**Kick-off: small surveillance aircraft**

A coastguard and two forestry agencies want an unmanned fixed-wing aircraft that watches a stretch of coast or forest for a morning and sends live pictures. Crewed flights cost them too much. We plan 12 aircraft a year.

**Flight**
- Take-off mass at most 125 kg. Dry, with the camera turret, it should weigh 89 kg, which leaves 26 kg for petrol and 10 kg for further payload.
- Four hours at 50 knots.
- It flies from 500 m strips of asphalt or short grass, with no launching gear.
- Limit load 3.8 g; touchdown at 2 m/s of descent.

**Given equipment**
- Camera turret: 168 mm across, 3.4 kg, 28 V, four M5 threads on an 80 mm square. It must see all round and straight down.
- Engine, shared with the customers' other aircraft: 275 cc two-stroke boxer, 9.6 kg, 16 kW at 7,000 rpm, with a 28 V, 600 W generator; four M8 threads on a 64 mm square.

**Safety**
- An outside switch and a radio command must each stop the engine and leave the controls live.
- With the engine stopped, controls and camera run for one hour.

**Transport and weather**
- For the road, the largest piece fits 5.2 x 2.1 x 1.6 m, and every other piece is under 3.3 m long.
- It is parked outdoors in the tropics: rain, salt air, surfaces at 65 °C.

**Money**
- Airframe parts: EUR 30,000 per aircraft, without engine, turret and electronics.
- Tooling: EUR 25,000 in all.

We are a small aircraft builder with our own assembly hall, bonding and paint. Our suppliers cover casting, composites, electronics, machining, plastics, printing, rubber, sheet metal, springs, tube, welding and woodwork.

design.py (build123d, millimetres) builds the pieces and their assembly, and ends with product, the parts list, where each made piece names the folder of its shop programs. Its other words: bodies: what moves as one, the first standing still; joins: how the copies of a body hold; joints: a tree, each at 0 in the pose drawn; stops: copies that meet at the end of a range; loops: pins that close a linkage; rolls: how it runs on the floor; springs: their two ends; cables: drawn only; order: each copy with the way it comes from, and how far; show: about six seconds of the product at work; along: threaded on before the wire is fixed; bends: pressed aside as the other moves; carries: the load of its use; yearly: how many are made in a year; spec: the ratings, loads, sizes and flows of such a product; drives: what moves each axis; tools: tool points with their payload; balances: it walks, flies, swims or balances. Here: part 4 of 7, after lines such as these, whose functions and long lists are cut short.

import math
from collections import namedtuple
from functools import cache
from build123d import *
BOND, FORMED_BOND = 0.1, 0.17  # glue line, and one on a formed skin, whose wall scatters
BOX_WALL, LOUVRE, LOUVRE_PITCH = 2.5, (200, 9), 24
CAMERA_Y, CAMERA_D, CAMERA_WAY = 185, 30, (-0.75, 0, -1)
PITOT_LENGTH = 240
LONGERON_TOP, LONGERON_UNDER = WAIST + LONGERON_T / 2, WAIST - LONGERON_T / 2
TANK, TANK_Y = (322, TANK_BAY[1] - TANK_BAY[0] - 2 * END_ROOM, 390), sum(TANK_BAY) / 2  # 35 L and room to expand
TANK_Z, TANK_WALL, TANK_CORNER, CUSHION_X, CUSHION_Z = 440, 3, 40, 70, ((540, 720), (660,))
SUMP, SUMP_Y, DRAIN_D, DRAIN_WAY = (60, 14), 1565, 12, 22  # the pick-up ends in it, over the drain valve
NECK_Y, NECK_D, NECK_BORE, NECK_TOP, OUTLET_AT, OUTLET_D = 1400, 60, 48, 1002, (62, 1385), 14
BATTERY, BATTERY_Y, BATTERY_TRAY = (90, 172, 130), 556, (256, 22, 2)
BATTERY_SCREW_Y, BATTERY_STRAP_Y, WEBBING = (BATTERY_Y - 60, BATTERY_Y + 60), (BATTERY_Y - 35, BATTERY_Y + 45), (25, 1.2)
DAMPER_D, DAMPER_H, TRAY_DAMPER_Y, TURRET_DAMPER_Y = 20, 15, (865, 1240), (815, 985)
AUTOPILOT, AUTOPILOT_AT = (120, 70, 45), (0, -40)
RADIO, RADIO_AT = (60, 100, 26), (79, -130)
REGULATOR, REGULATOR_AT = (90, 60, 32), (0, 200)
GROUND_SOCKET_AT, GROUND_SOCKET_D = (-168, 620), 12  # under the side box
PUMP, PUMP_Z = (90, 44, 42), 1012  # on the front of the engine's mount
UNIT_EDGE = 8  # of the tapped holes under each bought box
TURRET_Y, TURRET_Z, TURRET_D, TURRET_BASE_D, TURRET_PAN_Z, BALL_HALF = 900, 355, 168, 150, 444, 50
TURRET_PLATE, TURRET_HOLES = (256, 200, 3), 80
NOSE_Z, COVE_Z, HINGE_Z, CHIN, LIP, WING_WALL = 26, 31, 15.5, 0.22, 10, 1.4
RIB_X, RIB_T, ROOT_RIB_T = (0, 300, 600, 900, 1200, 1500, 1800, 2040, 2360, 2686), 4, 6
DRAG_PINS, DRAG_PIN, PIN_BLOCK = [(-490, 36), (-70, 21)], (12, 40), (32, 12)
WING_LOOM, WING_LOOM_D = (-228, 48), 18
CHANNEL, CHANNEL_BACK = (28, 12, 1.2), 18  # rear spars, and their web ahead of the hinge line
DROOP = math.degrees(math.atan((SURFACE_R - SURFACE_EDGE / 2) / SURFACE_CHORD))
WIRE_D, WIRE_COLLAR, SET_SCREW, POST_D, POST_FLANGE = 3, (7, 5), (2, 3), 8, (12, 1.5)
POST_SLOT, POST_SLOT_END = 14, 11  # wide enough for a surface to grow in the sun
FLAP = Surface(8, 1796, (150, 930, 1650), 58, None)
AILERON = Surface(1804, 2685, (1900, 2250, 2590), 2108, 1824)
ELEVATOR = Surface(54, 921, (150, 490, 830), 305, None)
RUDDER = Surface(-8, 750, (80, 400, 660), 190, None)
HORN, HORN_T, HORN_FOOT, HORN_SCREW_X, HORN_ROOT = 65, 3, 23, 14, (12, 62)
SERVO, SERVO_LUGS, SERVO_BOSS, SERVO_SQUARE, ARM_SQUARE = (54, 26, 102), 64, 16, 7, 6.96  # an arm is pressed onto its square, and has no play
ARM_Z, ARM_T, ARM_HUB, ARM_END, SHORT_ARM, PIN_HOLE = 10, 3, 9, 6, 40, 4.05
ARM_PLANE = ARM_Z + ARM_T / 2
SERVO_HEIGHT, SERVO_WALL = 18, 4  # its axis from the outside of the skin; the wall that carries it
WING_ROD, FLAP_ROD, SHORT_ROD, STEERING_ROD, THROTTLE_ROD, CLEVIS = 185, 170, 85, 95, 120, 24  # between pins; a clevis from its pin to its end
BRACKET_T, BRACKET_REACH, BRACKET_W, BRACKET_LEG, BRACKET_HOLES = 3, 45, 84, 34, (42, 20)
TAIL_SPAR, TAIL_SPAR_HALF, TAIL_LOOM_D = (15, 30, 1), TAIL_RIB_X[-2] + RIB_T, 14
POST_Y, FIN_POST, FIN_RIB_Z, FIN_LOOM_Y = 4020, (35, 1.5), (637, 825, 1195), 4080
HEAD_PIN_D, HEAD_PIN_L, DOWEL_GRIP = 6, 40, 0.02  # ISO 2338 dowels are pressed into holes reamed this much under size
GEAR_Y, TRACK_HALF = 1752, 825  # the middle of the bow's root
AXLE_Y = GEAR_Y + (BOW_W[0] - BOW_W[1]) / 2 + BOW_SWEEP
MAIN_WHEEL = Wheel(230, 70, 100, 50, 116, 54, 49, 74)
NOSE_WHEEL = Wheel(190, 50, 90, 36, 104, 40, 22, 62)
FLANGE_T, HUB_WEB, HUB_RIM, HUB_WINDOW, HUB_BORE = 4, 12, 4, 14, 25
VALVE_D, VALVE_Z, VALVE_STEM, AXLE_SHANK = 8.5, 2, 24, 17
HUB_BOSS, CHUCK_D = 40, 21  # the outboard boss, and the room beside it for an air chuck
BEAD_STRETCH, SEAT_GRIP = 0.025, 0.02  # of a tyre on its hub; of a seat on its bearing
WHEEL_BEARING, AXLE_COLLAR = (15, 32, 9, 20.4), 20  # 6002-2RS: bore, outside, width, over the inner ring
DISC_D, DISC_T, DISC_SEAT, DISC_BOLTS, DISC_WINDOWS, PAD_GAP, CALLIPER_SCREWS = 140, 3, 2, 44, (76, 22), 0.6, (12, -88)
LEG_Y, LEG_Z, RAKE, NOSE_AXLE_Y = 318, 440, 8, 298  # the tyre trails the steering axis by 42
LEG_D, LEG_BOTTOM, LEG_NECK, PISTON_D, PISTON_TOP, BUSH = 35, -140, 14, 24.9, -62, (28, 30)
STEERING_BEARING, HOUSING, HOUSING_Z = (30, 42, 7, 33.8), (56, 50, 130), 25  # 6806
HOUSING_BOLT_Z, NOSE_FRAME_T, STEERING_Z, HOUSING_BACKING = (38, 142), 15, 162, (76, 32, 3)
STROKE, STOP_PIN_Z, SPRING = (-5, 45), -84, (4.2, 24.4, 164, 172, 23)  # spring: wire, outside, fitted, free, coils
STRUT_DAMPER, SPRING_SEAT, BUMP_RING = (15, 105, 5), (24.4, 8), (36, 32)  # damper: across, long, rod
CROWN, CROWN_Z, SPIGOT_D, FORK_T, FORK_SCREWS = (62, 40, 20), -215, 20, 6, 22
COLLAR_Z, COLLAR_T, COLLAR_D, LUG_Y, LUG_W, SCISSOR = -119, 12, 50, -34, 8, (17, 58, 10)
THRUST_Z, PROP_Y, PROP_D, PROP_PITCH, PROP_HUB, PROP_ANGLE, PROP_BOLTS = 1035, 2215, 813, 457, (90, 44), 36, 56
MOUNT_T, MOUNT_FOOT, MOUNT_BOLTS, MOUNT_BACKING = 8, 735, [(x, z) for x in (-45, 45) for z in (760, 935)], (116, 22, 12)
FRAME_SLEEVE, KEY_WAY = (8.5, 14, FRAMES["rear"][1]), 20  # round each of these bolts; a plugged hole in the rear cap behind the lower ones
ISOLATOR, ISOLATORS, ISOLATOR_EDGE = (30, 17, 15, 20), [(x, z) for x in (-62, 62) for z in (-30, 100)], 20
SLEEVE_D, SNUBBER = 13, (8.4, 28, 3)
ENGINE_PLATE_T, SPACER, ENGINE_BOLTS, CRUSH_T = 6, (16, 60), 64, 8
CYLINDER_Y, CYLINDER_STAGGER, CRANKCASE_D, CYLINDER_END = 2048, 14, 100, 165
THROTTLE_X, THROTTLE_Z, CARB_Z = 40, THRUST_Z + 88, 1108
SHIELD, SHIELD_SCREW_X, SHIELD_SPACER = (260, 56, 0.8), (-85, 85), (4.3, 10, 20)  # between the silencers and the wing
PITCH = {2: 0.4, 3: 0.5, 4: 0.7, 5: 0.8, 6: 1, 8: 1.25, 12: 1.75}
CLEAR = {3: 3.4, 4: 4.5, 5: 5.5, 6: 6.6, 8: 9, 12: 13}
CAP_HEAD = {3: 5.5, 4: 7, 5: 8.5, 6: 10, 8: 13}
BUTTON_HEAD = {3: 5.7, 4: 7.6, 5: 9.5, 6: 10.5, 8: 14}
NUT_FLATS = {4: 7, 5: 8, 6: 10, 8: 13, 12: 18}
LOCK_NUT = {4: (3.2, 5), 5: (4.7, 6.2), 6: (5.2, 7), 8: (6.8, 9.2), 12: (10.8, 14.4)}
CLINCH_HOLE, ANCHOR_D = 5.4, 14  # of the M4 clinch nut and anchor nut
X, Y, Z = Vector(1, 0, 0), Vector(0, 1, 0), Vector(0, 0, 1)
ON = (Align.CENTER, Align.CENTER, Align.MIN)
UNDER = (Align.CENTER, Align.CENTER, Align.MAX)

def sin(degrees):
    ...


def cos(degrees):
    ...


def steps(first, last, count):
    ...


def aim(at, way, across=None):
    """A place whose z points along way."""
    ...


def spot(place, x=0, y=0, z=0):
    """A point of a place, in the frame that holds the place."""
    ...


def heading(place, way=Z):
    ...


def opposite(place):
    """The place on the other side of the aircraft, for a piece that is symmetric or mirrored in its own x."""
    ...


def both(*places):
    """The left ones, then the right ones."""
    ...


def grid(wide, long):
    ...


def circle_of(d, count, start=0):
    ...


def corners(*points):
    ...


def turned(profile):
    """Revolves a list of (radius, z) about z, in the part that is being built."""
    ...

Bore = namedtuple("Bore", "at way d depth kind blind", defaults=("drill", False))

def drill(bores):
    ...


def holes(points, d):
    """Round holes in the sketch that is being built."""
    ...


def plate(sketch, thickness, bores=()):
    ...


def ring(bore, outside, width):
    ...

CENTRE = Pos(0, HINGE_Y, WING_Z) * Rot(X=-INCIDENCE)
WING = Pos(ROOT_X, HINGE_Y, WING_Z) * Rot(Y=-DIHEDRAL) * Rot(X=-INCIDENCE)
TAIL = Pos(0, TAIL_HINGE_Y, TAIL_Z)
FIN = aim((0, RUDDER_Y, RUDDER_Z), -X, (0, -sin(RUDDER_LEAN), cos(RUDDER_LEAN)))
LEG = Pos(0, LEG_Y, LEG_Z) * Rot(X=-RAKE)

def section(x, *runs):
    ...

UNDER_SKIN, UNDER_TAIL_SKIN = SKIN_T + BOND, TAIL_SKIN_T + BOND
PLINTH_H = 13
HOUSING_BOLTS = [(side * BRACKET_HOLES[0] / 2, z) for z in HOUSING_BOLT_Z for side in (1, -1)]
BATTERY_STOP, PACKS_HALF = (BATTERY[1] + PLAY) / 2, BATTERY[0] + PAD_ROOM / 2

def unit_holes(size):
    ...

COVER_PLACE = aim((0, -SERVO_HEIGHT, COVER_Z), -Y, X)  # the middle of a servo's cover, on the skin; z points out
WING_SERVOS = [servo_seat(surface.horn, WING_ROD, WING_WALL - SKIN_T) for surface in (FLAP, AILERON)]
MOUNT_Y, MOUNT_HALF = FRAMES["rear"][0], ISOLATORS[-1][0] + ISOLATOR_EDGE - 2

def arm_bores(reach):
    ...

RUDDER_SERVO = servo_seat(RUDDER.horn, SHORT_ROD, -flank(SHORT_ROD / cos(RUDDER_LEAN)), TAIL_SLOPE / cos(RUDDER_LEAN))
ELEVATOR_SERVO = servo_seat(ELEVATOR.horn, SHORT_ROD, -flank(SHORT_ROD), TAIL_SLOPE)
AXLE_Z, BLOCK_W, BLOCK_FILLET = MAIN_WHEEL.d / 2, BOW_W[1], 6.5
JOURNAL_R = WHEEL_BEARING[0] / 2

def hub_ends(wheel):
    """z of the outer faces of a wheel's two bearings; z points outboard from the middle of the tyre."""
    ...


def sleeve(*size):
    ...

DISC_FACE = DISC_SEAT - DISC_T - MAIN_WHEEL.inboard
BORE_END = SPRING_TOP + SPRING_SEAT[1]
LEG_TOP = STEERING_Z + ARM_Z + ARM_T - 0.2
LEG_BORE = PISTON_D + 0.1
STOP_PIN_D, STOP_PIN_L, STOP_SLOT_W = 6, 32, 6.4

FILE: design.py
STOP_SLOT = (STOP_PIN_Z + STROKE[0] - STOP_PIN_D / 2, STOP_PIN_Z + STROKE[1] + STOP_PIN_D / 2)
LEG_THREAD = Bore(Vector(0, 0, LEG_TOP), -Z, 4, 9, "tap", True)


def leg_profile():
    """The outside of the leg tube from its foot up, before the square is milled."""
    r, seat, top = LEG_D / 2, STEERING_BEARING[0] / 2, HOUSING_Z + HOUSING[2] - 0.2
    tight, free, step = seat + 0.005, seat - 0.015, HOUSING_Z + STEERING_BEARING[2]  # the lower bearing is pressed on, the upper one slides
    shoulder = [(r, HOUSING_Z - 3), (seat + 1.7, HOUSING_Z - 3), (seat + 1.7, HOUSING_Z), (tight, HOUSING_Z), (tight, step), (free, step + 1)]
    return [(r - 0.5, LEG_BOTTOM), (r, LEG_BOTTOM + 0.5), *shoulder, (free, top - 0.5), (free - 0.5, top), (LEG_NECK / 2, top), (LEG_NECK / 2, LEG_TOP)]


def make_leg_tube():
    """Turns in the steering housing; the piston slides in it against the spring and its damper."""
    with BuildPart() as tube:
        turned([*leg_profile(), (0, LEG_TOP), (0, BORE_END), (LEG_BORE / 2, BORE_END), (LEG_BORE / 2, LEG_BOTTOM + BUSH[1]), (BUSH[0] / 2, LEG_BOTTOM + BUSH[1]), (BUSH[0] / 2, LEG_BOTTOM)])
        with BuildSketch(Plane.XY.offset(STEERING_Z + ARM_Z)):
            Circle(LEG_NECK)
            Rectangle(SERVO_SQUARE, SERVO_SQUARE, mode=Mode.SUBTRACT)
        extrude(amount=ARM_T, mode=Mode.SUBTRACT)
        with BuildSketch(Plane.YZ), Locations((0, sum(STOP_SLOT) / 2)):
            SlotOverall(STOP_SLOT[1] - STOP_SLOT[0], STOP_SLOT_W, rotation=90)
        extrude(amount=LEG_D, both=True, mode=Mode.SUBTRACT)
        drill([LEG_THREAD])
    return tube.part


LEG_BUSH = (LEG_BORE + 0.02, BUSH[0] + 0.04, BUSH[1], 0.5)  # pressed in, it closes to the tube's bore
STEERING_SPACER = (LEG_NECK + 0.2, STEERING_BEARING[0] + 3, STEERING_Z + ARM_Z - HOUSING_Z - HOUSING[2] - 0.2)
STEERING_TUBE = (STEERING_BEARING[0] + 0.2, STEERING_BEARING[0] + 3, HOUSING[2] - 2 * STEERING_BEARING[2])


def make_steering_bearing_spacer():
    """Between the two inner rings"""
    return ring(*STEERING_TUBE)


def make_leg_bush():
    return sleeve(*LEG_BUSH)


def make_steering_spacer():
    """Under the steering arm; the leg hangs by it on the upper bearing"""
    return sleeve(*STEERING_SPACER)


CROWN_TOP, CROWN_UNDER = CROWN_Z + CROWN[2] / 2, CROWN_Z - CROWN[2] / 2
PISTON_BORES = [Bore(Vector(PISTON_D / 2, 0, STOP_PIN_Z), -X, STOP_PIN_D - DOWEL_GRIP, PISTON_D, "ream")]
PISTON_THREAD = Bore(Vector(0, 0, CROWN_UNDER + 0.5), Z, 8, 18, "tap", True)
DAMPER_THREAD = Bore(Vector(0, 0, PISTON_TOP), -Z, STRUT_DAMPER[2], 10, "tap", True)


def piston_profile():
    spigot, r, foot = SPIGOT_D / 2 - 0.015, PISTON_D / 2, CROWN_UNDER + 0.5
    return [(0, foot), (spigot - 0.5, foot), (spigot, foot + 0.5), (spigot, CROWN_TOP), (r, CROWN_TOP), (r, PISTON_TOP - 0.5), (r - 0.5, PISTON_TOP), (0, PISTON_TOP)]


def make_piston():
    with BuildPart() as piston:
        turned(piston_profile())
        drill([*PISTON_BORES, PISTON_THREAD, DAMPER_THREAD])
    return piston.part


SEAT_THREAD = Bore(Vector(0, 0, SPRING_SEAT[1]), -Z, STRUT_DAMPER[2], SPRING_SEAT[1], "tap")


def make_spring_seat():
    """Screwed onto the damper's rod; the spring holds it up against the end of the tube's bore"""
    with BuildPart() as seat:
        Cylinder(SPRING_SEAT[0] / 2, SPRING_SEAT[1], align=ON)
        drill([SEAT_THREAD])
    return seat.part


def make_housing_backing_plate():
    """Spreads the lower bolts' grip over the plywood"""
    with BuildSketch() as sketch:
        RectangleRounded(*HOUSING_BACKING[:2], 8)
        holes([(side * BRACKET_HOLES[0] / 2, 0) for side in (1, -1)], CLEAR[6])
    return plate(sketch.sketch, HOUSING_BACKING[2])


def make_leg_spring():
    """16 N/mm: it carries 130 N at rest and 850 N at full stroke."""
    wire, outside, fitted = SPRING[:3]
    with BuildPart() as spring:
        Cylinder(outside / 2, fitted, align=ON)
        Cylinder(outside / 2 - wire, fitted, align=ON, mode=Mode.SUBTRACT)
    return spring.part


HOUSING_BORES = [Bore(Vector(x, HOUSING[1] / 2, z - HOUSING_Z), -Y, 6, 14, "tap", True) for x, z in HOUSING_BOLTS]
HOUSING_BORE, STEERING_SEAT = 37, (STEERING_BEARING[1] - SEAT_GRIP, STEERING_BEARING[2])


def housing_outline():
    with BuildSketch() as outline:
        Rectangle(*HOUSING[:2])
        chamfer(outline.vertices().group_by(Axis.Y)[0], 14)
    return outline.sketch


def make_steering_housing():
    """Two ball bearings for the leg, bolted to the nose frame"""
    seat, width = STEERING_SEAT
    ends = [(seat / 2 + 0.5, 0), (seat / 2, 0.5), (seat / 2, width), (HOUSING_BORE / 2, width)]
    with BuildPart() as housing:
        extrude(housing_outline(), HOUSING[2], dir=Z)
        revolve(Plane.XZ * corners((0, 0), *ends, *[(r, HOUSING[2] - z) for r, z in ends[::-1]], (0, HOUSING[2])), Axis.Z, mode=Mode.SUBTRACT)
        drill(HOUSING_BORES)
    return housing.part


LUG_END, LUG_FILLET = LUG_Y - 6, 3.2


def lug_bore(thickness):
    return Bore(Vector(LUG_W / 2, LUG_Y, thickness / 2), -X, PIN_HOLE, LUG_W, "ream")


CROWN_BORES = [
    Bore(Vector(0, 0, CROWN[2]), -Z, SPIGOT_D, CROWN[2], "ream"),
    lug_bore(CROWN[2]),
    *[Bore(Vector(x, y, CROWN[2] / 2), (-x, 0, 0), 6, 12, "tap", True) for x, y in grid(CROWN[0], FORK_SCREWS)],
]


def crown_outline():
    with BuildSketch() as outline:
        Rectangle(*CROWN[:2])
        Rectangle(LUG_W, -LUG_END, align=(Align.CENTER, Align.MAX))
        fillet([v for v in outline.vertices() if abs(v.X) < LUG_W and v.Y > LUG_END + 1], LUG_FILLET + 1)
    return outline.sketch


def make_fork_crown():
    return plate(crown_outline(), CROWN[2], CROWN_BORES)


NOSE_AXLE = Plane(LEG).to_local_coords(Vector(0, NOSE_AXLE_Y, NOSE_WHEEL.d / 2))


def make_fork_leg():
    """x aft and y up along the leg; the axle trails the steering axis."""
    half, axle = CROWN[1] / 2, (NOSE_AXLE.Y, NOSE_AXLE.Z)
    with BuildSketch() as sketch:
        with BuildLine():
            eye = CenterArc(axle, 14, 196, 171)
            Polyline(eye @ 0, (-half, CROWN_UNDER - 6), (-half, CROWN_TOP), (half + 4, CROWN_TOP), eye @ 1)
        make_face()
        holes([(side * FORK_SCREWS / 2, CROWN_Z) for side in (1, -1)], CLEAR[6])
        holes([axle], 8.4)
    return plate(sketch.sketch, FORK_T)


NOSE_AXLE_THREADS = [Bore(Vector(0, 0, side * (CROWN[0] / 2 - 0.2 * (side > 0))), (0, 0, -side), 8, 16, "tap", True) for side in (1, -1)]


def nose_axle_profile():
    start, end, collar = -CROWN[0] / 2, CROWN[0] / 2 - 0.2, AXLE_COLLAR / 2
    return [(0, start), (collar, start), (collar, -NOSE_WHEEL.inboard), (JOURNAL_R, -NOSE_WHEEL.inboard), (JOURNAL_R, end - 0.5), (JOURNAL_R - 0.5, end), (0, end)]


def make_nose_axle():
    with BuildPart() as axle:
        turned(nose_axle_profile())
        drill(NOSE_AXLE_THREADS)
    return axle.part


EAR_Y, EAR_W, SLIT = 29, 23, 3
COLLAR_BORES = [
    lug_bore(COLLAR_T),
    Bore(Vector(EAR_W / 2, EAR_Y, COLLAR_T / 2), -X, CLEAR[5], EAR_W / 2),
    Bore(Vector(-EAR_W / 2, EAR_Y, COLLAR_T / 2), X, 5, EAR_W / 2 - SLIT / 2, "tap"),
]


def collar_outline():
    with BuildSketch() as outline:
        Circle(COLLAR_D / 2)
        Rectangle(LUG_W, -LUG_END, align=(Align.CENTER, Align.MAX))
        Rectangle(EAR_W, EAR_Y + 7, align=(Align.CENTER, Align.MIN))
        fillet([v for v in outline.vertices() if abs(math.hypot(v.X, v.Y) - COLLAR_D / 2) < 0.01 and abs(v.Y) > 1], LUG_FILLET)
    return outline.sketch


def make_leg_collar():
    """Clamped on the leg tube; it carries the upper scissor link."""
    with BuildSketch() as sketch:
        add(collar_outline())
        Circle(LEG_D / 2, mode=Mode.SUBTRACT)
        Rectangle(SLIT, COLLAR_D, align=(Align.CENTER, Align.MIN), mode=Mode.SUBTRACT)
    return plate(sketch.sketch, COLLAR_T, COLLAR_BORES)


SCISSOR_BORES = [Bore(Vector(SCISSOR[0] / 2, y, SCISSOR[2] / 2), -X, PIN_HOLE, SCISSOR[0], "ream") for y in (0, SCISSOR[1])]


def scissor_outline():
    wide, long, thick = SCISSOR
    with BuildSketch() as outline:
        with Locations((0, -thick / 2)):
            Rectangle(wide, long + thick, align=(Align.CENTER, Align.MIN))
        SlotOverall(34, LUG_W + 0.3, rotation=90, mode=Mode.SUBTRACT)
        with Locations((0.1, long - 20)):
            RectangleRounded(wide, 40, LUG_FILLET + 1, align=(Align.MAX, Align.MIN), mode=Mode.SUBTRACT)
    return outline.sketch


def make_scissor_link():
    """A fork at the root and a half lap at the knee; two of them pass the steering to the fork."""
    return plate(scissor_outline(), SCISSOR[2], SCISSOR_BORES)


# ======== Engine mount

ISOLATOR_Y = MOUNT_Y + MOUNT_T
ENGINE_PLATE_Y = ISOLATOR_Y + ISOLATOR[2]
ENGINE_FACE = ENGINE_PLATE_Y + ENGINE_PLATE_T
FLANGE_Y = ENGINE_FACE + SPACER[1]
THROTTLE_BOLTS = [(THROTTLE_X - BRACKET_HOLES[1], THROTTLE_Z - THRUST_Z + side * BRACKET_HOLES[0] / 2) for side in (1, -1)]
PUMP_SCREWS = [(side * (PUMP[0] / 2 - UNIT_EDGE), 0) for side in (1, -1)]
MOUNT_BORES = [Bore(Vector(x, PUMP_Z, MOUNT_T), -Z, 4, MOUNT_T, "tap") for x, _ in PUMP_SCREWS]


def make_mount_plate():
    """Bolted to the rear frame; it rises through the wing. x across, y up from the runway."""
    high = THRUST_Z + ISOLATORS[-1][1] + ISOLATOR_EDGE - 2
    left = [(60, MOUNT_FOOT), (66, 900), (MOUNT_HALF, 968), (MOUNT_HALF, high)]
    with BuildSketch() as sketch:
        add(corners(*left, *[(-x, z) for x, z in left[::-1]]))
        fillet(sketch.vertices(), 16)
        holes([*MOUNT_BOLTS, *[(x, THRUST_Z + z) for x, z in ISOLATORS]], CLEAR[8])
        with Locations((0, 843)):
            SlotOverall(125, 72, rotation=90, mode=Mode.SUBTRACT)
        with Locations((0, THRUST_Z + 8)):
            RectangleRounded(88, 2 * high, 20, align=(Align.CENTER, Align.MIN), mode=Mode.SUBTRACT)
    return plate(sketch.sketch, MOUNT_T, MOUNT_BORES)


BACKING_BORES = [Bore(Vector(x, 0, MOUNT_BACKING[2]), -Z, 8, MOUNT_BACKING[2], "tap") for x, _ in MOUNT_BOLTS[::2]]

def make_mount_backing_plate():
    """A tapped bar, bonded in place, for two of the mount's bolts: they are turned from one side, with nothing to hold"""
    with BuildSketch() as sketch:
        SlotOverall(*MOUNT_BACKING[:2])
    return plate(sketch.sketch, MOUNT_BACKING[2], BACKING_BORES)


def make_frame_sleeve():
    """Bonded into the rear frame; its bolt is tightened on metal, and stays tight as the wood settles"""
    return sleeve(*FRAME_SLEEVE)


MOUNT_SLEEVE = (8.5, SLEEVE_D, 2 * ISOLATOR[2] + ENGINE_PLATE_T)


def make_mount_sleeve():
    """The bolt is tightened on it, and so squeezes the bushes by a set amount."""
    return sleeve(*MOUNT_SLEEVE)


def make_snubbing_washer():
    """Wider than the hole in the engine plate: it keeps the engine even if the rubber fails."""
    return ring(*SNUBBER)


def make_heat_shield():
    """Keeps the silencers' heat off the wing's rear edge"""
    with BuildSketch() as sketch:
        RectangleRounded(*SHIELD[:2], 10)
        holes([(x, 0) for x in SHIELD_SCREW_X], CLEAR[4])
    return plate(sketch.sketch, SHIELD[2])


def make_shield_spacer():
    return sleeve(*SHIELD_SPACER)


def make_engine_plate():
    """Between the isolators and the engine's spacers; about the thrust line. It also carries the throttle servo, which so moves with the carburettor."""
    (x, low), (_, high) = ISOLATORS[-2:]
    with BuildSketch() as sketch:
        with Locations((0, (low + high) / 2)):
            RectangleRounded(2 * (x + ISOLATOR_EDGE), high - low + 2 * ISOLATOR_EDGE, ISOLATOR_EDGE)
        holes(ISOLATORS, ISOLATOR[3])
        holes(grid(ENGINE_BOLTS, ENGINE_BOLTS), CLEAR[8])
        holes(THROTTLE_BOLTS, CLEAR[6])
        holes([(0, 0)], 52)
        holes([(-16, THROTTLE_Z - THRUST_Z - 10)], 50)
    return plate(sketch.sketch, ENGINE_PLATE_T)


ENGINE_SPACER = (8.5, *SPACER)


def make_engine_spacer():
    return sleeve(*ENGINE_SPACER)


def make_crush_plate():
    """Spreads the bolts' grip over the wooden hub."""
    with BuildSketch() as sketch:
        Circle(PROP_HUB[0] / 2 - 4)
        holes([(0, 0)], 16.4)
        holes(circle_of(PROP_BOLTS, 6), CLEAR[6])
    return plate(sketch.sketch, CRUSH_T)


# ======== Bought units

PROP_FACE = PROP_Y - PROP_HUB[1] / 2
CARB_Y = ENGINE_FACE + BRACKET_REACH + THROTTLE_ROD
FLANGE_DEPTH, GENERATOR = 16, (112, 2122, 2150)
CRANKCASE_THREADS = [Bore(Vector(x, FLANGE_Y, z), Y, 8, FLANGE_DEPTH, "tap") for x, z in grid(ENGINE_BOLTS, ENGINE_BOLTS)]
HUB_THREADS = [Bore(Vector(x, y, 0), -Z, 6, 18, "tap") for x, y in circle_of(PROP_BOLTS, 6)]


def make_crankcase():
    """With the mounting flange and the generator's stator; y is the station, z is from the thrust line."""
    r, (stator, front, rear) = CRANKCASE_D / 2, GENERATOR
    with BuildPart() as case:
        outline = [(0, FLANGE_Y), (32, FLANGE_Y), (32, CYLINDER_Y - 85), (r, CYLINDER_Y - 65), (r, CYLINDER_Y + 62), (30, front - 10), (30, front), (stator / 2, front), (stator / 2, rear), (12.6, rear), (12.6, rear - 50), (0, rear - 50)]
        revolve(corners(*outline), Axis.Y)
        with BuildSketch(Plane.XZ.offset(-FLANGE_Y)):
            RectangleRounded(ENGINE_BOLTS + 20, ENGINE_BOLTS + 20, 10)
        extrude(amount=-FLANGE_DEPTH)
        with BuildSketch(Plane.XZ.offset(-CYLINDER_Y)):
            RectangleRounded(2 * r, 2 * r, 12)
        extrude(amount=56, both=True)
        with BuildSketch(Plane.XZ.offset(-front)), PolarLocations(43, 10):
            SlotOverall(16, 10)
        extrude(amount=-6, mode=Mode.SUBTRACT)
        drill(CRANKCASE_THREADS)
    return case.part


def make_crankshaft():
    """With the generator's rotor and the propeller flange, whose face is z = 0."""
    stator, _, rear = GENERATOR
    start = rear - PROP_FACE
    with BuildPart() as shaft:
        turned([(0, start - 45), (12.5, start - 45), (12.5, start + 1), (stator / 2, start + 1), (stator / 2, start + 18), (40, start + 22), (40, 0), (8, 0), (8, PROP_HUB[1] + CRUSH_T), (0, PROP_HUB[1] + CRUSH_T)])
        drill(HUB_THREADS)
    return shaft.part


def make_cylinder():
    """z out from the crank's axis, y up."""
    foot, head = CRANKCASE_D / 2, CYLINDER_END - 28
    with BuildPart() as cylinder:
        with BuildSketch(Plane.XY.offset(foot)):
            RectangleRounded(76, 76, 10)
        extrude(amount=7)
        with Locations((0, 0, foot)):
            Cylinder(32, head - foot + 12, align=ON)
        for k, z in enumerate(steps(foot + 16, head, 9)):
            with BuildSketch(Plane.XY.offset(z)):
                RectangleRounded(min(82 + 4 * k, 104), min(82 + 4 * k, 104), 24)
            extrude(amount=2.5)
        with Locations(*[(0, y, head) for y in (-42, -32, -22, 22, 32, 42)]):
            Box(76, 2.5, 20, align=ON)
        with Locations((0, -42, 85)):
            Box(44, 24, 30)
    return cylinder.part


def make_plug_cap():
    foot = CYLINDER_END - 16
    with BuildPart() as cap:
        with Locations((0, 0, foot)):
            Cylinder(10, 32, align=ON)
        with Locations(aim((0, 0, foot + 22), Y)):
            Cylinder(7, 42, align=ON)
    return cap.part


def make_silencer():
    """Hangs under the exhaust port, in the cylinder's coordinates."""
    with BuildPart() as can:
        outline = [(0, -54), (19, -54), (19, -58), (14, -58), (14, -72), (29, -84), (29, -180), (11, -194), (11, -215), (9.5, -215), (9.5, -190), (0, -190)]
        revolve(Pos(0, 0, 85) * corners(*outline), Axis((0, 0, 85), Y))
    return can.part


def make_carburettor():
    foot, shaft = CRANKCASE_D / 2, CARB_Z - THRUST_Z
    with BuildPart() as carb:
        with Locations((0, CARB_Y, foot)):
            Box(46, 46, 45, align=ON)
        chamfer(carb.edges().filter_by(Axis.Z), 5)
        with Locations(aim((0, CARB_Y, shaft), X)):
            Cylinder(7, THROTTLE_X + ARM_Z - 0.5, align=ON)
        with Locations(aim((0, CARB_Y, shaft), -X)):
            Cylinder(17, 31, align=ON)
            Cylinder(3, 42, align=ON)
        drill([Bore((THROTTLE_X + ARM_Z, CARB_Y, shaft), -X, 6.1, 30)])
    return carb.part


def make_throttle_lever():
    with BuildPart() as lever:
        with BuildSketch(), Locations((0, SHORT_ARM / 2)):
            SlotCenterToCenter(SHORT_ARM, 2 * ARM_END, rotation=90)
        extrude(amount=ARM_T)
        Cylinder(3, 29, align=UNDER)
        drill(arm_bores(SHORT_ARM))
    return lever.part


def make_air_filter():
    with BuildPart() as cone:
        turned([(0, 0), (22, 0), (22, 6), (42, 6), (42, 11), (39, 11), (35, 42), (37, 42), (37, 46), (20, 50), (0, 50)])
        with BuildSketch(Plane.XY.offset(11)), PolarLocations(40, 24):
            Rectangle(14, 3.5)
        extrude(amount=31, mode=Mode.SUBTRACT)
    return cone.part


def make_ignition_box():
    with BuildPart() as box:
        Box(70, 36, 34, align=ON)
        fillet(box.edges().filter_by(Axis.Z), 4)
    return box.part


# Blade, at even steps from the hub to the tip: chord, depth
BLADE_ROWS = [(46, 34), (53, 29), (61, 22), (67, 17), (71, 13), (71, 11), (69, 9), (64, 7.5), (57, 6), (48, 4.8), (37, 3.6), (20, 2.4)]


def blade_section(radius, chord, depth):
    pitch = min(math.degrees(math.atan(PROP_PITCH / (2 * math.pi * radius))), 30)
    along = [t * t for t in steps(0, 1, 8)]
    side = lambda part: [(chord * (0.45 - s), 0.2 * depth - part * (depth * 2.6 * math.sqrt(s) * (1 - s) + 0.8 * s)) for s in along]
    twisted = lambda run: [(y * cos(pitch) + z * sin(pitch), z * cos(pitch) - y * sin(pitch)) for y, z in run]
    return section(radius, twisted(side(0.6)[::-1] + side(-0.4)[1:]))


def make_propeller():
    """Laminated maple; it turns right-handed about z and blows toward +z."""
    across, thick = PROP_HUB
    with BuildPart() as propeller:
        blade = Solid.make_loft([blade_section(r, *row) for r, row in zip(steps(across / 3, PROP_D / 2, len(BLADE_ROWS) - 1), BLADE_ROWS)])
        Cylinder(across / 2, thick, align=ON)
        for turn in (0, 180):
            add(Pos(0, 0, thick / 2) * Rot(Z=turn) * blade)
        drill([Bore((0, 0, 0), Z, 16.1, thick), *[Bore((x, y, 0), Z, 6.2, thick) for x, y in circle_of(PROP_BOLTS, 6)]])
    return propeller.part


def mount_threads(across, high, d, stud):
    return [Bore(Vector(0, 0, high), -Z, d, 1.5 * d + 1, "tap")]


def rubber_mount(across, high, d, stud):
    """A bobbin with a stud below and a nut above."""
    with BuildPart() as mount:
        turned([(0, -stud), (d / 2, -stud), (d / 2, 0), (across / 2, 0), (across / 2, 2), (across / 2 - 2, high / 2), (across / 2, high - 2), (across / 2, high), (0, high)])
        drill(mount_threads(across, high, d, stud))
    return mount.part


DAMPER = (DAMPER_D, DAMPER_H, 4, 16)


def make_damper():
    return rubber_mount(*DAMPER)


def make_engine_isolator():
    """One bush of a pair, at its free height; its pilot lies under z = 0, in the engine plate."""
    across, free, _, pilot = ISOLATOR
    r, bore, deep = across / 2, SLEEVE_D / 2, ENGINE_PLATE_T / 2
    return revolved([(bore, -deep), (pilot / 2, -deep), (pilot / 2, 0), (r, 0), (r, free / 2), (r - 2, free), (bore, free)])


SERVO_THREADS = [Bore(Vector(side * SERVO_LUGS / 2, 0, 0), -Z, 4, 8, "tap") for side in (1, -1)]
OUTPUT_THREADS = [Bore(Vector(0, 0, ARM_Z + ARM_T - 0.2), -Z, 4, 10, "tap")]


def make_servo_case():
    with BuildPart() as case:
        Box(*SERVO, align=UNDER)
        fillet(case.edges().filter_by(Axis.Z), 4)
        Box(SERVO_LUGS + 12, 12, 8, align=UNDER)
        Cylinder(SERVO_BOSS / 2, 8, align=ON)
        with Locations((0, 0, -SERVO[2])):
            Cylinder(6, 6, align=UNDER)
        drill([*SERVO_THREADS, Bore((0, 0, 8), -Z, 10.1, 18)])
    return case.part


def make_servo_output():
    with BuildPart() as output:
        Cylinder(5, 2 * ARM_Z)
        with Locations((0, 0, ARM_Z)):
            Box(SERVO_SQUARE, SERVO_SQUARE, ARM_T - 0.2, align=ON)
        drill(OUTPUT_THREADS)
    return output.part


CLEVIS_THREADS = [Bore(Vector(0, CLEVIS, 0), -Y, 4, 8, "tap")]


def make_clevis():
    """DIN 71752 G4 x 16; z along its pin."""
    with BuildPart() as clevis:
        with Locations((0, 6.5, 0)):
            Box(8, 23, 8)
        chamfer(clevis.edges().filter_by(Axis.Z).group_by(Axis.Y)[0], 2)
        with Locations(aim((0, CLEVIS, 0), Y)):
            Cylinder(3.9, 6, align=UNDER)
        Box(10, 32, 4, mode=Mode.SUBTRACT)
        drill([*CLEVIS_THREADS, Bore((0, 0, 4), -Z, PIN_HOLE, 8)])
    return clevis.part


def grooved_pin(grip):
    """A 4 mm pin with a head above z = 0 and a groove for an E-clip past its grip."""
    with BuildPart() as pin:
        turned([(0, 1.5), (3.5, 1.5), (3.5, 0), (2, 0), (2, -grip - 0.1), (1.6, -grip - 0.1), (1.6, -grip - 0.75), (2, -grip - 0.75), (2, -grip - 1.7), (1.6, -grip - 2.1), (0, -grip - 2.1)])
    return pin.part


def make_e_clip():
    with BuildSketch() as sketch:
        Circle(3.5)
        Circle(1.6, mode=Mode.SUBTRACT)
        add(corners((1.35, 0), (1.35, 1), (2.2, 4), (-2.2, 4), (-1.35, 1), (-1.35, 0)), mode=Mode.SUBTRACT)
    return plate(sketch.sketch, 0.6)


def tyre(wheel):
    deep = (wheel.d - wheel.bead) / 4
    with BuildPart() as part:
        with BuildSketch(Plane.XZ):
            with Locations((wheel.bead / 2 + deep, 0)):
                Ellipse(deep, wheel.width / 2)
                Rectangle(deep + BEAD_STRETCH * wheel.bead / 2, wheel.bead_width, align=(Align.MAX, Align.CENTER))
                Ellipse(deep - 7, wheel.width / 2 - 6, mode=Mode.SUBTRACT)
                Rectangle(2 * deep, wheel.bead_width - 20, align=(Align.MAX, Align.CENTER), mode=Mode.SUBTRACT)
            for z in (-0.27, -0.09, 0.09, 0.27):
                with Locations((wheel.bead / 2 + deep * (1 + math.sqrt(1 - 4 * z * z)), z * wheel.width)):
                    Rectangle(5, 2.5, mode=Mode.SUBTRACT)
        revolve(axis=Axis.Z)
    return part.part


def make_main_tyre():
    return tyre(MAIN_WHEEL)


def make_nose_tyre():
    return tyre(NOSE_WHEEL)


def make_tyre_valve():
    """Its rubber foot is pulled into the rim, which lies under z = 0; the stem points outboard."""
    r, elbow = VALVE_D / 2, -HUB_RIM - CHUCK_D / 2
    with BuildPart() as valve:
        turned([(0, 1.5), (r + 1, 1.5), (r + 1, 0), (r + 0.3, 0), (r + 0.3, -HUB_RIM), (4, -HUB_RIM - 1), (4, elbow - 4), (0, elbow - 4)])
        with Locations(aim((0, 0, elbow), X)):
            Cylinder(3.8, VALVE_STEM, align=ON)
    return valve.part


DAMPER_STUD, DAMPER_ROD_IN = 8, 30
DAMPER_ROD = (STRUT_DAMPER[1] - DAMPER_ROD_IN, SPRING[2] + SPRING_SEAT[1] - 1)


def make_strut_damper():
    """Stands on the piston, inside the spring"""
    (r, rod), long = [d / 2 for d in STRUT_DAMPER[::2]], STRUT_DAMPER[1]
    floor = DAMPER_ROD[0] - STROKE[1] - 3
    return revolved([(0, -DAMPER_STUD), (rod, -DAMPER_STUD), (rod, 0), (r, 0), (r, long - 1), (r - 1, long), (rod + 0.03, long), (rod + 0.03, floor), (0, floor)])


def make_strut_damper_rod():
    return revolved([(r, z) for r, z in zip((0, STRUT_DAMPER[2] / 2, STRUT_DAMPER[2] / 2, 0), sorted(2 * DAMPER_ROD))])


def make_post_plug():
    """Bonded into the foot of the fin post; its hole drains it"""
    r, spigot = FIN_POST[0] / 2, FIN_POST[0] / 2 - FIN_POST[1] - FORMED_BOND
    return revolved([(1.5, -3), (r - 2, -3), (r, -1), (r, 0), (spigot, 0), (spigot, 11), (spigot - 1, 12), (spigot - 2, 12), (spigot - 2, 0), (1.5, 0)])


def make_bump_ring():
    """On the fork's crown; the tube meets it 12 before the end of the stroke."""
    bore, r, high = PISTON_D / 2 - 0.2, BUMP_RING[0] / 2, BUMP_RING[1]
    return revolved([(bore, 0), (r, 0), (r, 0.3 * high), (r - 2, 0.42 * high), (r - 0.5, 0.6 * high), (r - 1, 0.85 * high), (r - 2, high), (bore, high)])


CLIP_Z = 3


def make_cable_clip():
    """On z = 0; the cable runs along x."""
    with BuildPart() as clip:
        Box(12, 8, 1, align=ON)
        Box(6, 6.5, 6, align=ON)
        drill([Bore((-6, 0, CLIP_Z), X, 3.6, 12)])
    return clip.part


def inner_ring(bore, outside, width, over):
    return ring(bore, over, width)


def outer_ring(bore, outside, width, over):
    return ring(over + 0.5, outside, width)


PAD_Y, PAD_FACE = DISC_D / 2 - 8.5, DISC_FACE - PAD_GAP


def make_calliper():
    """In the wheel's coordinates: y aft, z outboard. Its bridge floats on pins inside, so that the far pad closes too"""
    screws, lug = CALLIPER_SCREWS[1], BLOCK_W / 2
    with BuildPart() as body:
        with Locations((0, lug + 6, screws + 8)):
            Box(38, 55, 43, align=(Align.CENTER, Align.MIN, Align.MIN))
        chamfer(body.edges().filter_by(Axis.Z).group_by(Axis.Y)[-1], 9)
        with Locations((0, 0, PAD_FACE)):
            Cylinder(DISC_D / 2 - 22, 20, align=ON, mode=Mode.SUBTRACT)
        with Locations((0, lug, screws + 4)):
            Box(38, 8, 26, align=(Align.CENTER, Align.MIN, Align.CENTER))
        with Locations((0, 0, PAD_FACE)):
            Cylinder(DISC_D / 2 + 2, DISC_T + PAD_GAP + 0.4, align=ON, mode=Mode.SUBTRACT)
        drill([Bore((0, PAD_Y, PAD_FACE), -Z, 16.1, 12), *[Bore((side * CALLIPER_SCREWS[0], lug, screws), Y, CLEAR[5], 8) for side in (1, -1)]])
    return body.part


def make_brake_pad():
    with BuildPart() as pad:
        with Locations((0, PAD_Y, PAD_FACE)):
            Cylinder(8, 12, align=UNDER)
    return pad.part


TURRET_TOP = LONGERON_UNDER - DAMPER_H - TURRET_PLATE[2] - TURRET_Z
TURRET_THREADS = [Bore(Vector(x, y, TURRET_TOP), -Z, 5, 12, "tap") for x, y in grid(TURRET_HOLES, TURRET_HOLES)]
PAN_FACE, LENS_FACE, LENSES = TURRET_PAN_Z - TURRET_Z, 66, ((-19, 0, 46), (26, 10, 28), (22, -20, 16))


def make_turret_base():
    """About the middle of the ball; it holds the pan motor, its encoder and the slip ring."""
    r = TURRET_BASE_D / 2
    with BuildPart() as base:
        turned([(0, PAN_FACE + 30), (30.1, PAN_FACE + 30), (30.1, PAN_FACE), (r, PAN_FACE), (r, TURRET_TOP), (11, TURRET_TOP), (11, TURRET_TOP + 12), (0, TURRET_TOP + 12)])
        drill(TURRET_THREADS)
    return base.part


def make_turret_yoke():
    r = TURRET_D / 2
    with BuildPart() as yoke:
        with BuildSketch(Plane.XZ):
            with BuildLine():
                Polyline((r, 0), (r, PAN_FACE - 1), (30, PAN_FACE - 1), (30, PAN_FACE + 30), (0, PAN_FACE + 30), (0, -r))
                CenterArc((0, 0), r, -90, 90)
            make_face()
        revolve(axis=Axis.Z)
        with BuildSketch(Plane.YZ):
            Circle(r - 0.5)
            with Locations((0, 42)):
                Rectangle(2 * r + 2, 2 * r, align=(Align.CENTER, Align.MAX))
        extrude(amount=BALL_HALF + 1, both=True, mode=Mode.SUBTRACT)
        drill([Bore((-BALL_HALF - 15, 0, 0), X, 30.1, 2 * BALL_HALF + 30)])
    return yoke.part


def make_turret_ball():
    """Daylight and infrared cameras; they look along +y."""
    with BuildPart() as ball:
        Sphere(TURRET_D / 2 - 1.5, rotation=(0, 90, 0))
        with Locations((0, LENS_FACE, 0)):
            Box(2 * BALL_HALF, 2 * TURRET_D, TURRET_D, align=(Align.CENTER, Align.MAX, Align.CENTER), mode=Mode.INTERSECT)
        Cylinder(15, 2 * BALL_HALF + 29.6, rotation=(0, 90, 0))
        drill([Bore((x, LENS_FACE, z), -Y, d, 4) for x, z, d in LENSES])
    return ball.part


def lens(d):
    with BuildPart() as window:
        Cylinder(d / 2, 3, align=ON)
    return window.part


def box_threads(points):
    return [Bore(Vector(x, y, 0), Z, 4, 10, "tap") for x, y in points]


def unit_box(size, tapped, sockets, ribs=0):
    """A sealed box on z = 0, with tapped holes below and sockets on top."""
    with BuildPart() as box:
        Box(*size, align=ON)
        fillet(box.edges().filter_by(Axis.Z), 4)
        if ribs:
            with Locations((0, 0, size[2])), GridLocations(size[0] / (ribs + 1), 0, ribs, 1):
                Box(3, size[1] - 44, 4, align=UNDER, mode=Mode.SUBTRACT)
        with Locations(*[(x, y, size[2]) for x, y in sockets]):
            Cylinder(5, SOCKET_H, align=ON)
        drill(box_threads(tapped))
    return box.part


SOCKET_H = 6
AUTOPILOT_SOCKETS = [(x, y) for y in (-22, 22) for x in (-48, -24, 0, 24, 48)]
RADIO_SOCKETS = [(0, -38), (-14, 38), (14, 38)]
REGULATOR_SOCKETS = [(-25, 0), (25, 0), (0, 16)]
BATTERY_SOCKET = (0, BATTERY[1] / 2 - 18)


def make_autopilot():
    return unit_box(AUTOPILOT, unit_holes(AUTOPILOT), AUTOPILOT_SOCKETS)


def make_radio():
    return unit_box(RADIO, unit_holes(RADIO), RADIO_SOCKETS, 7)


def make_regulator():
    return unit_box(REGULATOR, unit_holes(REGULATOR), REGULATOR_SOCKETS)


BARB, BARB_AT = 10, (12, 36)


def make_fuel_pump():
    """With its filter and pressure valve; a barb at each end, and a socket in the middle."""
    with BuildPart() as pump:
        add(unit_box(PUMP, [], [(0, 0)]))
        with Locations((0, *BARB_AT)):
            Cylinder(2.5, PUMP[0] + 2 * BARB, rotation=(0, 90, 0))
        drill([Bore((x, y, 0), Z, CLEAR[4], PUMP[2]) for x, y in PUMP_SCREWS])
    return pump.part


def make_battery():
    with BuildPart() as pack:
        Box(*BATTERY, align=ON)
        fillet(pack.edges(), 3)
        with Locations((*BATTERY_SOCKET, BATTERY[2])):
            Box(40, 10, SOCKET_H, align=ON)
    return pack.part


def make_battery_strap():
    """Round both packs and through the tray, whose underside is z = 0; its buckle is opened by hand through the hatch."""
    (wide, t), high = WEBBING, BATTERY[2] + BATTERY_TRAY[2]
    with BuildPart() as band:
        with BuildSketch(Plane.XZ), Locations((0, high / 2)):
            RectangleRounded(2 * (PACKS_HALF + t), high + 2 * t, 1.5 + t)
            RectangleRounded(2 * PACKS_HALF, high, 1.5, mode=Mode.SUBTRACT)
        extrude(amount=wide / 2, both=True)
        with Locations((0, 0, high)):
            Box(42, wide + 6, 11, align=ON)
    return band.part


def foam_pad(size):
    """It sticks on z = 0."""
    with BuildPart() as pad:
        Box(*size, align=ON)
    return pad.part


def grommet(size):
    """For a skin that lies under z = 0."""
    (bore, groove, flange), under = [d / 2 for d in size[:3]], -size.wall
    return revolved([(bore, 2), (flange - 1.5, 2), (flange, 0), (groove, 0), (groove, under), (groove + 1, under), (groove - 0.5, under - 2), (bore, under - 2)])


def revolved(profile):
    with BuildPart() as part:
        turned(profile)
    return part.part


CONNECTOR, TAIL_PLUG = 26, 62


def make_loom_socket():
    """In a centre rib, whose outer face is z = 0."""
    r, rib = WING_LOOM_D / 2 - BOND, -ROOT_RIB_T - BOND
    return revolved([(5.8, 0), (r, 0), (r, rib), (r + 3, rib), (r + 3, rib - 2), (7, rib - 2), (7, -CONNECTOR), (0, -CONNECTOR), (0, -16), (5.8, -16)])


def make_loom_plug():
    """In a root rib, whose outer face is z = 0; it finds its socket as the wing slides home."""
    r, rib = WING_LOOM_D / 2 - BOND, -ROOT_RIB_T - BOND
    return revolved([(0, 16), (4, 16), (5, 14), (5, 0), (r, 0), (r, rib), (r + 3, rib), (r + 3, rib - 2), (7, rib - 2), (7, -CONNECTOR), (0, -CONNECTOR)])


def make_tail_connector():
    """A socket in the top fin rib, whose upper face is z = 0, and the tailplane's plug in it."""
    r, high = TAIL_LOOM_D / 2 - BOND, TAIL_PLUG
    return revolved([(0, -12), (r, -12), (r, BOND), (r + 2.5, BOND), (r + 2.5, 3), (6, 3), (6, 14), (7.5, 14), (7.5, high - 14), (5, high), (0, high)])


ANCHOR_THREADS = [Bore(Vector(0, 0, 0), Z, 4, 5, "tap")]


def make_anchor_nut():
    with BuildPart() as anchor:
        turned([(0, 0), (ANCHOR_D / 2, 0), (ANCHOR_D / 2, 1), (3.5, 1), (3.5, 5), (0, 5)])
        drill(ANCHOR_THREADS)
    return anchor.part


COLLAR_THREADS = [Bore(Vector(WIRE_COLLAR[0] / 2, 0, WIRE_COLLAR[1] / 2), -X, 2, (WIRE_COLLAR[0] - WIRE_D) / 2, "tap")]


def make_hinge_collar():
    with BuildPart() as collar:
        add(ring(WIRE_D + 0.04, *WIRE_COLLAR))
        drill([bore._replace(depth=WIRE_COLLAR[0] / 2) for bore in COLLAR_THREADS])
    return collar.part


def make_clinch_nut():
    return revolved([(2, -0.9), (CLINCH_HOLE / 2, -0.9), (CLINCH_HOLE / 2, 0), (3.95, 0), (3.95, 2), (2, 2)])


ANTENNA_STUD = PLINTH_H + 8


def antenna(outline):
    return revolved([(0, -ANTENNA_STUD), (6, -ANTENNA_STUD), (6, 0), *outline])


def make_gps_antenna():
    return antenna([(35, 0), (35, 6), (31, 13), (22, 19), (10, 22), (0, 22.5)])


def make_whip_antenna():
    return antenna([(12, 0), (12, 6), (5, 24), (2.5, 26), (2, 176), (0, 177)])


def make_video_antenna():
    return antenna([(12, 0), (12, 4), (7, 10), (6, 26), (0, 29)])


PITOT_STUD = 14


def make_pitot_probe():
    with BuildPart() as probe:
        turned([(0, -PITOT_STUD), (4, -PITOT_STUD), (4, 0), (15.5, 0), (12, 6), (4.5, 18), (4, PITOT_LENGTH - 8), (2, PITOT_LENGTH), (0, PITOT_LENGTH)])
        drill([Bore((0, 0, PITOT_LENGTH), -Z, 2, 20)])
    return probe.part


def make_nose_camera():
    r = CAMERA_D / 2
    return revolved([(0, -36), (r, -36), (r, 0), (r + 5, 0), (r + 4, 3), (r - 3, 3), (r - 3, 1.5), (0, 1.5)])


def make_fuel_cap():
    """Its lever spreads the rubber plug in the neck."""
    with BuildPart() as cap:
        turned([(0, -16), (NECK_BORE / 2 - 1, -16), (NECK_BORE / 2 + 0.5, -14), (NECK_BORE / 2 + 0.5, 0), (36, 0), (36, 3), (32, 6), (0, 6)])
        with Locations((0, 0, 6)):
            Box(40, 10, 5, align=ON)
    return cap.part


DIP_TUBE = Vector(-OUTLET_AT[0], SUMP_Y - OUTLET_AT[1], 10 - TANK[2] - SUMP[1] + TANK_WALL + 8)  # from under its grommet to 8 over the sump's floor


def make_tank_outlet():
    """With its grommet, and a stiff tube that slants down into the sump and also senses the level."""
    with BuildPart() as outlet:
        turned([(0, -10), (OUTLET_D / 2 - 0.5, -10), (OUTLET_D / 2 + 0.3, -8), (OUTLET_D / 2 + 0.3, 0), (11, 0), (11, 4), (3, 4), (3, 16), (0, 16)])
        with Locations(aim(Vector(0, 0, -10) - DIP_TUBE.normalized() * 2, DIP_TUBE)):
            Cylinder(3, DIP_TUBE.length + 2, align=ON)
            Cylinder(2, DIP_TUBE.length + 2, align=ON, mode=Mode.SUBTRACT)
        drill([Bore((0, 0, 16), -Z, 4, 25)])
    return outlet.part


def make_drain_valve():
    """In its grommet, under the sump; it runs while its pin is pushed up."""
    r = DRAIN_D / 2 + 0.3
    return revolved([(0, -TANK_WALL - 1.5), (r, -TANK_WALL - 1.5), (r + 0.5, -TANK_WALL), (r, -TANK_WALL), (r, 0), (9, 0), (9, 4), (4, 4), (4, 9), (1.5, 9), (1.5, 12), (0, 12)])


SOCKET_STUD = 14


def make_ground_socket():
    """Under its cap; the box's wall lies under z = 0."""
    r = GROUND_SOCKET_D / 2
    return revolved([(0, -SOCKET_STUD), (r, -SOCKET_STUD), (r, 0), (9, 0), (9, 3), (7.5, 3), (7.5, 11), (6.5, 12), (0, 12)])


SWITCH_DEPTH = 15


def toggle_switch():
    with BuildPart() as switch:
        with Locations((0, 0, -BOX_WALL)):
            Box(13, 8, 10, align=UNDER)
            Box(10, 0.8, SWITCH_DEPTH, align=UNDER)
            Cylinder(3, 8, align=ON)
            Cylinder(1.5, 18, align=ON)
    return switch.part


# ======== Standard parts


def hexagon(flats):
    return corners(*circle_of(flats / cos(30), 6))


def screw(d, length, head, key):
    tip = 0.6 * PITCH[d]
    with BuildPart() as part:
        turned([(0, -length), (d / 2 - tip, -length), (d / 2, tip - length), (d / 2, 0), *head, (0, head[-1][1])])
        extrude(Pos(0, 0, head[-1][1]) * hexagon(key), 0.55 * head[-1][1], dir=-Z, mode=Mode.SUBTRACT)
    return part.part


@cache
def cap_screw(d, length):
    r = CAP_HEAD[d] / 2
    return screw(d, length, [(r, 0), (r, 0.9 * d), (0.9 * r, d)], {3: 2.5, 4: 3, 5: 4, 6: 5, 8: 6}[d])


@cache
def button_screw(d, length):
    r, high = BUTTON_HEAD[d] / 2, 0.55 * d
    return screw(d, length, [(r, 0), (r, 0.15 * high), (0.9 * r, 0.4 * high), (0.5 * r, high)], {3: 2, 4: 2.5, 5: 3, 6: 4, 8: 5}[d])


@cache
def tapping_screw(length=9.5):
    with BuildPart() as part:
        turned([(0, -length), (0.3, -length), (1.45, 2.3 - length), (1.45, 0), (2.75, 0), (2.75, 1.4), (1.8, 2.4), (0, 2.4)])
        with Locations((0, 0, 2.4)), PolarLocations(0, 2, angular_range=180):
            Box(3, 0.7, 1.2, align=UNDER, mode=Mode.SUBTRACT)
    return part.part


@cache
def nut(d, high, whole=0):
    with BuildPart() as part:
        extrude(hexagon(NUT_FLATS[d]), high, dir=Z)
        if whole:
            Cylinder(0.46 * NUT_FLATS[d], whole, align=ON)
        Cylinder(d / 2, max(high, whole), align=ON, mode=Mode.SUBTRACT)
    return part.part


def lock_nut(d):
    return nut(d, *LOCK_NUT[d])


def rod(d, length):
    return revolved([(0, 0), (d / 2, 0), (d / 2, -length), (0, -length)])


def rivet(d, grip):
    head = [(0.875 * d * cos(a), 0.6 * d * sin(a)) for a in steps(0, 90, 4)[:-1]] + [(0, 0.6 * d)]
    return revolved([*head[::-1], (d / 2, 0), (d / 2, -grip), *[(r, -grip - z) for r, z in head]])


def dowel(d, length):
    edge = d / 10
    return revolved([(0, 0), (d / 2 - edge, 0), (d / 2, edge), (d / 2, length - edge), (d / 2 - edge, length), (0, length)])


# ======== Where the copies stand: for each piece, its places in the order of its copies


def flipped(thickness):
    """Turns a flat plate over, onto the place of its mirror image."""
    return Pos(0, 0, thickness) * Rot(Y=180)


def pair(turn, *places):
    """Left and right copies of a piece whose mirror image is the piece itself after that turn."""
    return [*places, *[opposite(place) * turn for place in places]]


def on(place, points, z=0, down=False):
    """Places at points of a place's xy plane; down turns them over."""
    return [place * Pos(x, y, z) * Rot(Y=180 * down) for x, y in points]


def each(places, *offsets):
    return [place * offset for place in places for offset in offsets]


HERE, OVER, ALONG_X = Location(), Rot(Y=180), Rot(Y=90)
Control = namedtuple("Control", "name piece surface face servo side")


def control(name, piece, surface, frame, lift, servo, side):
    """A control surface and its servo; face is the place of the left one, about its hinge line."""
    return Control(name, piece, surface, frame * lift, frame * servo if side > 0 else opposite(frame * servo), side)


WING_LIFT, TAIL_LIFT = Pos(0, 0, HINGE_Z), Rot(X=DROOP)
CONTROLS = [
    control("left flap", "Left flap", FLAP, WING, WING_LIFT, WING_SERVOS[0], 1),
    control("left aileron", "Left aileron", AILERON, WING, WING_LIFT, WING_SERVOS[1], 1),
    control("right flap", "Right flap", FLAP, WING, WING_LIFT, WING_SERVOS[0], -1),
    control("right aileron", "Right aileron", AILERON, WING, WING_LIFT, WING_SERVOS[1], -1),
    control("left elevator", "Left elevator", ELEVATOR, TAIL, TAIL_LIFT, ELEVATOR_SERVO, 1),
    control("right elevator", "Right elevator", ELEVATOR, TAIL, TAIL_LIFT, ELEVATOR_SERVO, -1),
    control("rudder", "Rudder", RUDDER, FIN, TAIL_LIFT, RUDDER_SERVO, -1),
]


def at_surface(c, offset=HERE, turn=HERE):
    return c.face * offset if c.side > 0 else opposite(c.face * offset) * turn


def hinge_posts(c, y):
    """Places on the rear spar's web, y from the hinge line, with z aft."""
    level = Rot(X=-DROOP) if c.surface in (ELEVATOR, RUDDER) else HERE
    return [at_surface(c, level * aim((x, y, 0), Y, X)) for x in c.surface.hinges]


Linkage = namedtuple("Linkage", "name servo pivot axis arm reach pins")


def linkage(name, servo, pivot, lever, rod=None):
    """The driven lever reaches from pivot by lever."""
    axis, hub, crank = heading(servo), spot(servo, z=ARM_PLANE), lever
    if rod:
        span = pivot + lever - hub
        way, along = span.normalized(), (SHORT_ARM**2 + span.length**2 - rod**2) / (2 * span.length)
        crank = way * along + (lever - way * lever.dot(way)).normalized() * math.sqrt(SHORT_ARM**2 - along**2)
    arm_place = aim(servo.position, axis, crank.normalized().cross(axis))
    return Linkage(name, servo, pivot, axis, arm_place, round(crank.length), (hub + crank, pivot + lever))


STEERING_SERVO = LEG * Pos(0, SHORT_ROD, STEERING_Z)
THROTTLE_SERVO = aim((THROTTLE_X, ENGINE_FACE + BRACKET_REACH, THROTTLE_Z), X, -Z)
LINKAGES = [
    *[linkage(c.name, c.servo, (pivot := at_surface(c, Pos(c.surface.horn, 0, 0))).position, heading(pivot, -Z) * HORN, FLAP_ROD * (c.surface is FLAP)) for c in CONTROLS],
    linkage("nose steering", STEERING_SERVO, spot(LEG, z=STEERING_Z + ARM_PLANE), X * HORN, STEERING_ROD),
    linkage("throttle", THROTTLE_SERVO, Vector(THROTTLE_X + ARM_PLANE, CARB_Y, CARB_Z), Z * SHORT_ARM),
]
STEERING, THROTTLE = LINKAGES[-2:]


def clevis_places(link):
    a, b = link.pins
    return [aim(at, link.axis, (to - at).normalized().cross(link.axis)) for at, to in ((a, b), (b, a))]


def rod_place(link, length):
    a, b = link.pins
    return aim((a + b) / 2 + (b - a).normalized() * length / 2, b - a)


def driven_lever(link):
    return aim(link.pivot, link.axis, (link.pins[1] - link.pivot).normalized().cross(link.axis)) * Pos(0, 0, -ARM_T / 2)


CLEVISES = [place for link in LINKAGES for place in clevis_places(link)]
ARMS = [*[link.arm * Pos(0, 0, ARM_Z) for link in LINKAGES], driven_lever(STEERING)]
REACHES = [*[link.reach for link in LINKAGES], HORN]
COVERS = [c.servo * COVER_PLACE for c in CONTROLS]
SERVO_FRAMES = [cover * Pos(0, 0, -UNDER_SKIN if c.surface in (FLAP, AILERON) else -UNDER_TAIL_SKIN) * OVER for c, cover in zip(CONTROLS, COVERS)]
HINGE_COLLARS = [at_surface(c, aim((c.surface.hinges[1] + (POST_SLOT - WIRE_COLLAR[1] + POST_D) / 4, 0, 0), X, -Z * c.side)) for c in CONTROLS]
LUG_HOLES = [(side * SERVO_LUGS / 2, 0) for side in (1, -1)]
SERVO_WASHERS = [place for c in CONTROLS for place in on(c.servo, LUG_HOLES, SERVO_WALL)]
DRAG_PIN_PLACES = both(*[WING * Pos(ROOT_RIB_T + PIN_BLOCK[1] + BOND, y, z) * Rot(Y=-90) for y, z in DRAG_PINS])
SHIELD_FOOT = CENTRE * WING_LIFT * aim((0, -CHANNEL_BACK, 0), Y, X)
SHIELD_HOLES = [(x, 0) for x in SHIELD_SCREW_X]
MAIN_WHEELS = both(aim((TRACK_HALF, AXLE_Y, AXLE_Z), X, -Z))
NOSE_WHEEL_AT = aim((0, NOSE_AXLE_Y, NOSE_WHEEL.d / 2), X, -Z)
WHEELS = [*[(MAIN_WHEEL, place) for place in MAIN_WHEELS], (NOSE_WHEEL, NOSE_WHEEL_AT)]
WHEEL_BEARINGS = [place * Pos(0, 0, z) for wheel, place in WHEELS for z in (hub_ends(wheel)[0], hub_ends(wheel)[1] - WHEEL_BEARING[2])]
STEERING_BEARINGS = [LEG * Pos(0, 0, HOUSING_Z + z) for z in (0, HOUSING[2] - STEERING_BEARING[2])]
